We need a cage nut set for 19-inch racks: the clip-in M5 x 0.8 thread and the screw that goes with it. Rack installers buy them by the bag to hang switches, shelves and rails, and they want a damaged thread out and a new one in without disturbing the neighbours. Plan on 5 million sets a year.

The posts have 9.5 mm square holes to EIA-310, in sheet anywhere from 1.7 to 2.3 mm thick. The closest holes are 12.7 mm apart up the post, and people use every one. Equipment ears are 1.5 to 3 mm thick with 5.5 mm holes, often 0.4 mm out of line with the post in any direction. It should clip in by finger, with no more than 25 N of squeeze, and stay put when someone leans on the screw with 50 N to start it. Drivers are No. 2 cross-head, set to 2 to 3 N m. At 3 N m nothing may strip or spin. It's all indoors in dry equipment rooms. The ears are painted and on show, so the set mustn't mark them, and it should look neat and black from the front.

We're a small fastener and clip maker, so keep it within what we do. Two limits: our header can only sink straight-sided sockets, and whatever has to be put together here is done by hand, with no time to sort out which way round a piece goes.

---

**What the hole has to carry**

The highest load is the tightened joint. At 3 N m an M5 screw pulls about 3 / (0.2 × 0.005) = 3000 N. Before that comes the 50 N push that starts the screw, which tries to knock the nut out of the back of the post. The clip must also pass a 9.5 mm hole under finger force and then hold in sheet that varies by 0.6 mm.

The simplest clip would be one spring pressing with the thread formed in it. But strip thin enough to squeeze by hand, say 0.4 mm, holds half a pitch of thread, which won't take 3000 N. So the thread goes in a solid nut, and a spring cage only locates it. A standard M5 square nut is 8 mm across and would pull straight through the hole, leaving the clamp load on the spring. I make the nut 11 mm square, so that it reaches 0.75 mm past the hole on each side. The load then runs from screw head through washer, ear, hook tips, post and cage shoulders to the nut, and the strip is only squeezed flat.

**Hooks for thick and thin posts**

The cage is one strip: a flat base behind the nut, two walls, two shoulders turned in over the nut, and two wings that curl back outward as grooves. Each groove takes one edge of the hole. The strip narrows from 10.2 mm at the base to 8.8 where it enters the hole and 6.4 at the tips.

I size the groove for the thickest post, with an inside radius of 1.15 mm. The round floor lets a thinner edge sit deeper, which takes up some of the slack. On 2.0 mm sheet the side play is under 0.1 mm each way, and on 1.7 mm it is 0.27. On 2.3 mm the wings stay sprung in by about 0.4 each.

Steep hooks would let the cage snap in with a straight push, but the screw could push it out the same way. The 50 N push puts 25 N on each hook, and a 45° slope would turn all of that into side force. I estimate that a tip needs about 17 N to close far enough to pass the hole. At 8°, the slope of the hooks' straight ends, the side force is 25 × tan 8° = 3.5 N. The price is that the installer hooks one wing first and squeezes the other.

The tips span 11.8 mm and must close to 9.5. Closing both with 17 N at each tip bends the base, where 5.1 mm of metal is left beside its hole: 17 × 8.2 / (5.1 × 0.4² / 6) = about 1000 MPa. Only hardened strip takes that, so the cage is C45 steel, 0.4 mm thick, hardened and tempered to about 48 HRC, where I expect yield near 1450 MPa. The nut stops the walls at about that travel, so a hard squeeze can't easily overbend them.

**Letting the nut float without losing it**

The 5.5 mm ear hole gives an M5 screw 0.25 mm, and the nut's float has to supply the rest of the 0.4. There is about 0.5 mm from nut to wall and 0.3 from nut to the four corner tabs. The screw's 4.2 mm tip finds a 5.9 mm countersink and draws the nut into line. The base hole is 6.3 mm, which clears the thread wherever the nut sits.

More float would let the nut slide off one edge of the hole, so the walls lean in by 3°. With upright walls the gap at the nut's top would be 0.75 mm, as much as the overlap, so the nut could miss the edge even with no play between cage and post.

The tabs stand 2.6 mm high. That leaves 2.8 mm below the shoulders, too little for a 4 mm nut to slip out sideways. Over the tabs the cage is 12.4 mm, which suits holes 12.7 apart. Over the walls it is 13.2, so the wings must always go left and right.

**Screw, and what touches the paint**

The tapered No. 2 cross recess is beyond our header, so I buy the screw: ISO 7045 M5 x 12, class 4.8. Its proof load is 14.2 mm² × 310 MPa = 4400 N. With a 3 mm ear on a 2.3 mm post, 5.1 mm of screw reaches the nut, enough to fill it. A 10 mm screw would leave 3.1.

A flat steel washer would keep the clamp load better, but its edge can scratch the paint. I choose a black PA6 cup, 11.6 mm across and 3.6 high. Its 0.8 mm floor separates head and ear, and its wall covers the head's rim.

**Making five million**

- **Cage:** a progressive die forms it from annealed strip, with inside bends of 0.6 mm or more. The carrier holds it by a stub at the middle of each open side, and rounded reliefs separate stub and tabs. Then it is hardened, tempered, tumbled, zinc plated, baked against hydrogen cracking and passivated black.
- **Nut:** cold formed in C10C, then tapped and black zinc plated. Forming wants rounded corners and no undercuts. Both faces get the same bevel and countersink, so it goes in either way up.
- **Cup washer:** an eight-cavity mould needs 625,000 shots a year. The walls are 0.7 to 0.9 mm, with draft inside and out and a tunnel gate on the outer wall.

For assembly, two fingers spread the wings about 1 mm each, the nut slides in at 45° and is laid flat, and the wings close. Screw and washer go loose into the bag.

**Check against the brief**

- **Every hole usable:** met, with 0.3 mm between centred cages, provided that the wings lie left and right.
- **Posts 1.7 to 2.3 mm:** missed at the thin end. The hooks take the whole range, but the thin end is weak and is to be tested. In an ear 0.4 mm out of line the screw can stand 0.4 + 0.25 = 0.65 off centre. That leaves the nut's side 0.75 − 0.65 = 0.1 of overlap on one edge, and its flat face, which the bevel cuts back by 0.2, none. The nut must be wider and less bevelled, with the walls moved out as much so that the wings can still close; how much has to be worked out, as it takes float toward the tabs. The ear also closes the hooks onto a thin post, and they keep some of that bend.
- **0.4 mm misalignment:** there is about 0.5 as the screw starts. The shoulder bends crowd the nut as it is drawn up, so a 2.3 mm post is to be tested.
- **Squeeze under 25 N:** estimated at 17 N; to be tested.
- **50 N push:** 3.5 N of side force on the straight ends of the hooks, against an estimated 6 N to unhook the cage on the thinnest post. A thin post first bears on the steeper curve of the groove and draws the wings in slightly; to be tested.
- **No stripping at 3 N m:** the nut has 3.1 mm of full thread. Even if only half that length is metal, the shear is 3000 / (π × 4.2 × 3.1 / 2) = about 150 MPa. I expect it to hold; to be tested.
- **No spinning at 3 N m:** missed if a thread jams early, otherwise to be tested. The tabs can't hold this torque alone, as it would put about 400 N on each of two. Once the nut is clamped, friction about 5 mm out resists 3000 × 0.15 × 5 = 2.3 N m, against some 1.6 N m from the thread. A thread that jams before clamping would bend the tabs. Thicker strip is no cure, as even 0.5 mm would take 17 × (0.5 / 0.4)³ = 33 N to squeeze. So I ask the buyer: may the installer then hold the cage's walls with pliers from behind?
- **Bedding in:** the nut's flat face overlaps the post by only about 1.7 mm² a side, so its edge will bed in at full load: 1500 / 1.7 = about 880 MPa is far more than C10C bears. The wider, less bevelled nut has to cure this too, and its bearing area is still to be worked out.
- **Paint and looks:** looks are met, as all pieces are black. The plastic keeps steel off the ear's front, but its floor carries 3000 / 37 = 81 MPa at 3 N m. PA6 yields near that when dry and at about half when moist, so the floor creeps and clamp load is lost; even 2 N m gives 54 MPa. The washer needs a stronger grade, such as glass-filled PA6. The hook tips can mark the paint on the ear's hidden back, and I ask the buyer whether that matters.
- **Ears 1.5 to 3 mm, No. 2 driver:** met; the screw fills the nut even with the thickest ear and post, and its recess is a No. 2.
- **Dry rooms:** met; the cage, nut and screw are zinc plated.
- **5 million a year:** the forming and moulding suit it, but the time to fit each nut by hand is to be tested.
- **Hand assembly:** met; the nut is square and alike on both faces, so it needs no sorting.
- **Replacement:** met if the screw still comes out. One wing is then squeezed and the cage tilts out of the back, leaving its neighbours in use. A jammed screw stays open until the buyer answers on pliers.

Spreading the wings for the nut may just pass yield at the reliefs. If trial cages don't spring back, the reliefs must be rounder, as the nut needs nearly all of that spread. Two more trade-offs remain. The hook tips hold the ear about 0.4 mm off the post. The black finish and plastic washer mean that the joint can't be counted on as an earth bond.

The model that follows still has the 11 mm nut and the cage to suit. Its release waits for the wider pair, the stronger washer, and the buyer's answers on jammed threads and hidden marks.

design.py (build123d, millimetres) builds the pieces and their assembly, and ends with product, the parts list, where each made piece names the folder of its shop programs. Its other words: bodies: what moves as one, the first standing still; joints: a tree, each at 0 in the pose drawn; after: joints that move first; loose: taken away before the rest moves; flexible: thin and springy; order: each copy with the way it comes from, and how far; show: about six seconds of the product at work; slack: loose by nature, but captive; beside: lies by the product; part_of: the larger machine; limbs: a latch, tab or flap that bends as part of its piece; yearly: how many are made in a year; spec: the ratings, loads, sizes and flows of such a product; turn: leaves its place by turning; tools: tool points with their payload.

FILE: design.py
"""M5 cage nut with its pan head screw and cup washer, for the square holes of a 19-inch rack."""
from math import cos, radians, sin, tan

from build123d import *


# Thread of screw and nut: ISO metric M5 x 0.8
THREAD_D, PITCH = 5, 0.8

# Cage: its wings hook into the 9.5 square hole of a rack post (EIA-310), 1.7 to 2.3 thick.
# The hooks lie on the thickest post; on a thinner one the equipment's ear closes them onto it
POST_T = 2.3
SHEET = 0.4
BEND_R = 0.6  # the least that the strip bears
CAGE_W, WALL_LEAN = 13.3, 3  # over the feet of the walls, which lean in and keep the nut over both edges of the hole
CAGE_L = 12.4  # over tabs and stubs: neighbours in a post stand 12.7 apart
GROOVE_SPAN, CURL_R, CURL_Z = 8.2, POST_T / 2, 7  # grooves drawn close round the edges of the hole
SHOULDER_RISE, TIP_RISE, TIP_L = 8, 8, 0.8  # hooks so flat don't cam out when the screw is pushed in
BASE_L, SHOULDER_L, WING_L = 10.2, 9, 6.4  # the strip narrows toward the wing tips
TAB_X, TAB_W, TAB_H = 4.2, 2.4, 2.6
STUB_W, CORNER_R = 2, 0.2
RELIEF_Y, SWELL_Y, RELIEF_R = 4.9, 5.5, 0.6  # the base's edge from tab to stub
BASE_HOLE_D = 6.3  # takes the screw's tip wherever the nut floats
TAB_IN, TAB_OUT = TAB_X - TAB_W / 2, TAB_X + TAB_W / 2
CURL_X, CURL_ANGLE = GROOVE_SPAN / 2 + CURL_R, 180 - SHOULDER_RISE - TIP_RISE
CAGE_H = CURL_Z + (CURL_R + SHEET) * cos(radians(TIP_RISE)) + TIP_L * sin(radians(TIP_RISE))
MID_X, MID_R, MID_CURL_R = (CAGE_W - SHEET) / 2, BEND_R + SHEET / 2, CURL_R + SHEET / 2  # middle of the strip
SHOULDER_Z = CURL_Z - MID_CURL_R
TAPER = [(BASE_L / 2, 0), (BASE_L / 2, SHEET + BEND_R), (SHOULDER_L / 2, SHOULDER_Z), (WING_L / 2, CAGE_H)]

# Nut: it reaches 0.75 past each edge of the hole, and floats 0.5 toward each wall and 0.3 toward each pair of tabs
NUT_W, NUT_H, NUT_CORNER_R = 11, 4, 1.5
NUT_FACE_D, BEVEL_ANGLE, SINK_D = 10.6, 25, 5.9

# Screw: ISO 7045 pan head, class 4.8, tightened with 2 to 3 N m
SCREW_L = 12
HEAD_D, HEAD_H, RIM_H = 9.5, 3.7, 2.3
RIM_R, EDGE_R, NECK_R = 1, 0.4, 0.4
CROWN_D, DOME_R = 5.2, 8
NECK_D, NECK_L = 4.4, 1.3  # the blank on which the 6g thread is rolled
TIP_D, DISH_D, DISH_FLOOR_D, DISH_H = 4.2, 3.8, 2.8, 0.2
CROSS_D, CROSS_W, CROSS_H, CROSS_TAPER = 4.9, 0.9, 2.7, 26.5  # cross recess ISO 4757 H2
CORE_D, CORE_FOOT_D = 2.3, 1.7  # cone in the middle of the cross

# Cup washer
CUP_D, CUP_H, CUP_FLOOR, CUP_DRAFT = 11.6, 3.6, 0.8, 2
POCKET_D, POCKET_DRAFT, POCKET_R = 9.8, 0.5, 0.3
MOUTH_D, MOUTH_H, LEDGE_H = 10.1, 0.6, 0.2
CUP_HOLE_D = 5.3  # ISO 273 fine for M5
CUP_FOOT_D = CUP_D - 2 * CUP_H * tan(radians(CUP_DRAFT))
GATE_D, GATE_Z, GATE_DEPTH = 1.1, 0.8, 0.08

SCREW_AT, WASHER_AT, GATE_ANGLE = (-16.3, -1.5), (16.2, 1), -68
HANGING = (Align.CENTER, Align.CENTER, Align.MAX)


def wing_line():
    """Middle of the strip: half the base, wall, shoulder, curl and tip."""
    with BuildLine() as line:
        curl = CenterArc((CURL_X, CURL_Z), MID_CURL_R, -90 - SHOULDER_RISE, -CURL_ANGLE)
        foot = Vector(MID_X, SHEET / 2)
        corner = Axis(foot, Vector(0, 1).rotate(Axis.Z, WALL_LEAN)).intersect(Axis(curl @ 0, curl % 0))
        FilletPolyline((0, SHEET / 2), foot, corner, curl @ 0, radius=MID_R)
        PolarLine(curl @ 1, TIP_L, TIP_RISE)
    return line.wire()


def make_cage():
    mid_y = (CAGE_L - SHEET) / 2
    with BuildPart() as cage:
        # Base, wall and wing
        with BuildSketch(Plane.XZ):
            trace(wing_line().edges(), SHEET)
        extrude(amount=BASE_L / 2, both=True)
        with BuildSketch(Plane.YZ):
            Polygon(*TAPER, *[(-y, z) for y, z in reversed(TAPER)], align=None)
        extrude(amount=CAGE_W, mode=Mode.INTERSECT)
        # Corner tabs that keep the nut in
        with BuildSketch(Plane.YZ.offset(TAB_X)):
            with BuildLine():
                FilletPolyline((-mid_y, TAB_H), (-mid_y, SHEET / 2), (mid_y, SHEET / 2), (mid_y, TAB_H), radius=MID_R)
            trace(line_width=SHEET)
        extrude(amount=TAB_W / 2, both=True)
        fillet([e for e in cage.edges().filter_by(Axis.Z) if abs(e.center().X - TAB_OUT) < 0.01 and e.center().Z < SHEET], CORNER_R)
        # Stubs of the carrier, and a rounded relief between stub and tab
        with BuildSketch():
            Rectangle(TAB_IN, CAGE_L, align=(Align.MIN, Align.CENTER))
        extrude(amount=SHEET)
        with BuildSketch() as relief:
            Polygon((STUB_W / 2, SWELL_Y), (TAB_IN, RELIEF_Y), (TAB_IN, CAGE_L), (STUB_W / 2, CAGE_L), align=None)
            fillet(relief.vertices().sort_by(Axis.Y)[:2], RELIEF_R)
            mirror(about=Plane.XZ)
        extrude(amount=SHEET, mode=Mode.SUBTRACT)
        mirror(about=Plane.YZ)
        Hole(BASE_HOLE_D / 2)
    return cage.part


def make_nut():
    with BuildPart() as nut:
        with BuildSketch():
            RectangleRounded(NUT_W, NUT_W, NUT_CORNER_R)
        extrude(amount=NUT_H)
        # Bevel over the corners and countersunk thread, alike at both ends
        for face in Plane.XY.offset(NUT_H), -Plane.XY:
            with Locations(face):
                Cone(NUT_FACE_D / 2 + NUT_H / tan(radians(BEVEL_ANGLE)), NUT_FACE_D / 2, NUT_H, align=HANGING, mode=Mode.INTERSECT)
                CounterSinkHole(THREAD_D / 2, SINK_D / 2, counter_sink_angle=90)
    return nut.part


def make_recess():
    with BuildPart() as recess:
        with BuildSketch():
            Rectangle(CROSS_D, CROSS_W)
            Rectangle(CROSS_W, CROSS_D)
        extrude(amount=-CROSS_H)
        Cone(CROSS_D / 2 - CROSS_H * tan(radians(CROSS_TAPER)), CROSS_D / 2, CROSS_H, align=HANGING, mode=Mode.INTERSECT)
        Cone(CORE_FOOT_D / 2, CORE_D / 2, CROSS_H, align=HANGING)
    return recess.part


def make_screw():
    lead = (THREAD_D - TIP_D) / 2
    with BuildPart() as screw:
        # Dished tip, thread, neck and head
        with BuildSketch(Plane.XZ) as section:
            with BuildLine():
                Polyline((CROWN_D / 2, HEAD_H), (0, HEAD_H), (0, DISH_H - SCREW_L), (DISH_FLOOR_D / 2, DISH_H - SCREW_L),
                         (DISH_D / 2, -SCREW_L), (TIP_D / 2, -SCREW_L), (THREAD_D / 2, lead - SCREW_L), (THREAD_D / 2, -NECK_L),
                         (NECK_D / 2, (THREAD_D - NECK_D) / 2 - NECK_L), (NECK_D / 2, 0), (HEAD_D / 2, 0), (HEAD_D / 2, RIM_H))
                RadiusArc((HEAD_D / 2, RIM_H), (CROWN_D / 2, HEAD_H), -DOME_R)
            make_face()
            for corner, radius in ((NECK_D / 2, 0), NECK_R), ((HEAD_D / 2, 0), EDGE_R), ((HEAD_D / 2, RIM_H), RIM_R):
                fillet(section.vertices().sort_by_distance(corner)[0], radius)
        revolve(axis=Axis.Z)
        with Locations((0, 0, HEAD_H)):
            add(make_recess(), mode=Mode.SUBTRACT)
    return screw.part


def make_cup_washer():
    ledge_z, flare = CUP_H - MOUTH_H - LEDGE_H, tan(radians(POCKET_DRAFT))
    with BuildPart() as washer:
        # Floor, wall and stepped mouth
        with BuildSketch(Plane.XZ) as section:
            Polygon((CUP_HOLE_D / 2, 0), (CUP_FOOT_D / 2, 0), (CUP_D / 2, CUP_H), (MOUTH_D / 2, CUP_H),
                    (MOUTH_D / 2 - MOUTH_H * flare, CUP_H - MOUTH_H), (POCKET_D / 2 + (ledge_z - CUP_FLOOR) * flare, ledge_z),
                    (POCKET_D / 2, CUP_FLOOR), (CUP_HOLE_D / 2, CUP_FLOOR), align=None)
            fillet(section.vertices().sort_by_distance((POCKET_D / 2, CUP_FLOOR))[0], POCKET_R)
        revolve(axis=Axis.Z)
        # Gate mark
        with BuildSketch(Plane.YZ.offset(CUP_FOOT_D / 2 - GATE_DEPTH)):
            with Locations((0, GATE_Z)):
                Circle(GATE_D / 2)
        extrude(amount=CUP_FLOOR, mode=Mode.SUBTRACT)
    return washer.part


if __name__ == "__main__":
    assembly = Compound(children=[
        Location((0, 0, 0)) * make_cage(),  # Cage-1
        Location((0, 0, SHEET)) * make_nut(),  # Nut-1
        Location((*SCREW_AT, HEAD_H), (180, 0, 0)) * make_screw(),  # Screw-1
        Location((*WASHER_AT, 0), (0, 0, GATE_ANGLE)) * make_cup_washer(),  # Cup washer-1
    ])

# A wing is squeezed until its tip passes the post's hole; the base bows with it and raises the nut
WINGS, SQUEEZE, BOW = {"left wing": -1, "right wing": 1}, 8, 0.4
ROOT_X = (MID_X - MID_R) / 2
# The screw turns the nut against the cage and draws it up to the shoulders
NUT_TURN, NUT_LIFT = 4, 1
WASHER_Z, SCREW_LIFT = SCREW_L - CUP_FLOOR, 16
FLIP_Z = (HEAD_H + WASHER_Z + CUP_FLOOR) / 2

product = {
    "name": "M5 cage nut with screw and cup washer",
    "yearly": 5_000_000,
    "pieces": {
        "Cage": {"folder": "cage", "material": "steel C45", "finish": "blackened steel", "flexible": True},
        "Nut": {"folder": "nut", "material": "cold-heading steel C10C", "finish": "blackened steel"},
        "Screw": {"bought": "ISO7045 M5x12", "finish": "blackened steel"},
        "Cup washer": {"folder": "cup_washer", "material": "PA6", "finish": "black plastic"},
    },
    "part_of": "19-inch rack",
    "beside": ["Screw-1", "Cup washer-1"],
    "bodies": {"cage": ["Cage-1"], "nut": ["Nut-1"], "washer": ["Cup washer-1"], "screw": ["Screw-1"]},
    "joints": [
        {"name": "nut", "type": "turn-slide", "on": "cage", "moves": "nut", "at": [0, 0, SHEET], "axis": [0, 0, 1],
         "range": {"slide": [0, NUT_LIFT], "turn": [-NUT_TURN, NUT_TURN]}, "after": {"nut.slide": NUT_LIFT}, "slack": True},
        {"name": "washer", "type": "turn-slide", "on": "cage", "moves": "washer", "at": [WASHER_AT[0] / 2, WASHER_AT[1] / 2, 0], "axis": [0, 0, 1],
         "range": {"slide": [0, WASHER_Z], "turn": [0, 180]}, "after": {"washer.slide": WASHER_Z}, "loose": True},
        {"name": "screw", "type": "turn-slide", "on": "cage", "moves": "screw", "at": [SCREW_AT[0] / 2, SCREW_AT[1] / 2, FLIP_Z], "axis": [0, 0, 1],
         "about": [SCREW_AT[1], -SCREW_AT[0], 0], "range": {"slide": [0, SCREW_LIFT], "turn": [0, 180]}, "after": {"screw.slide": SCREW_LIFT}, "loose": True},
    ],
    # Wing, wall and base bend as one leaf
    "limbs": [{"name": name, "of": "Cage-1", "at": [side * ROOT_X, 0, SHEET / 2], "axis": [0, -side, 0], "range": [0, SQUEEZE], "after": {"nut.slide": BOW},
               "box": [[min(side * ROOT_X, side * CAGE_W), -CAGE_W, -SHEET], [max(side * ROOT_X, side * CAGE_W), CAGE_W, CAGE_H + SHEET]]}
              for name, side in WINGS.items()],
    # Two fingers spread the wings 1 each; the nut slides in aslant, either way up, and is laid flat; screw and washer are packed loose
    "order": [{"put": ["Cage-1"]},
              {"put": ["Nut-1"], "turn": {"at": [-(GROOVE_SPAN + SHEET) / 2, 0, (SHEET + NUT_H) / 2], "axis": [0, -1, 0], "angle": 45}, "from": [1, 0, 1], "travel": 14},
              {"put": ["Screw-1", "Cup washer-1"], "from": [0, 0, 1], "travel": 20}],
    "show": [{"move": {"left wing": SQUEEZE, "right wing": SQUEEZE, "nut.slide": BOW}, "seconds": 1},
             {"move": {"left wing": 0, "right wing": 0, "nut.slide": 0}, "seconds": 0.3},
             {"move": {"washer.slide": WASHER_Z, "screw.slide": SCREW_LIFT}, "seconds": 0.8},
             {"move": {"washer.turn": 180}, "seconds": 0.8},
             {"move": {"screw.turn": 180}, "seconds": 1},
             {"move": {"screw.slide": 0}, "seconds": 1.5},
             {"move": {"nut.slide": NUT_LIFT}, "seconds": 0.4},
             {"move": {"nut.turn": -NUT_TURN}, "seconds": 0.4}],
    "spec": {"grams": 7.6,
             # The push that starts the screw; the clamp load of 3000 goes into the post, which isn't drawn
             "loads": [{"on": "Nut-1", "newtons": 50, "way": [0, 0, -1]}],
             "mates": [["Cage-1", "EIA-310 square hole 9.5"], ["Nut-1", "M5"], ["Screw-1", "M5"]],
             # The screw comes out first, from the front; the cage then tilts out of the back of the post
             "swap": {"pull": [0, 0, -1], "grip": "Cage-1", "release": "right wing", "tools": True, "undo": ["Screw-1"]}},
}
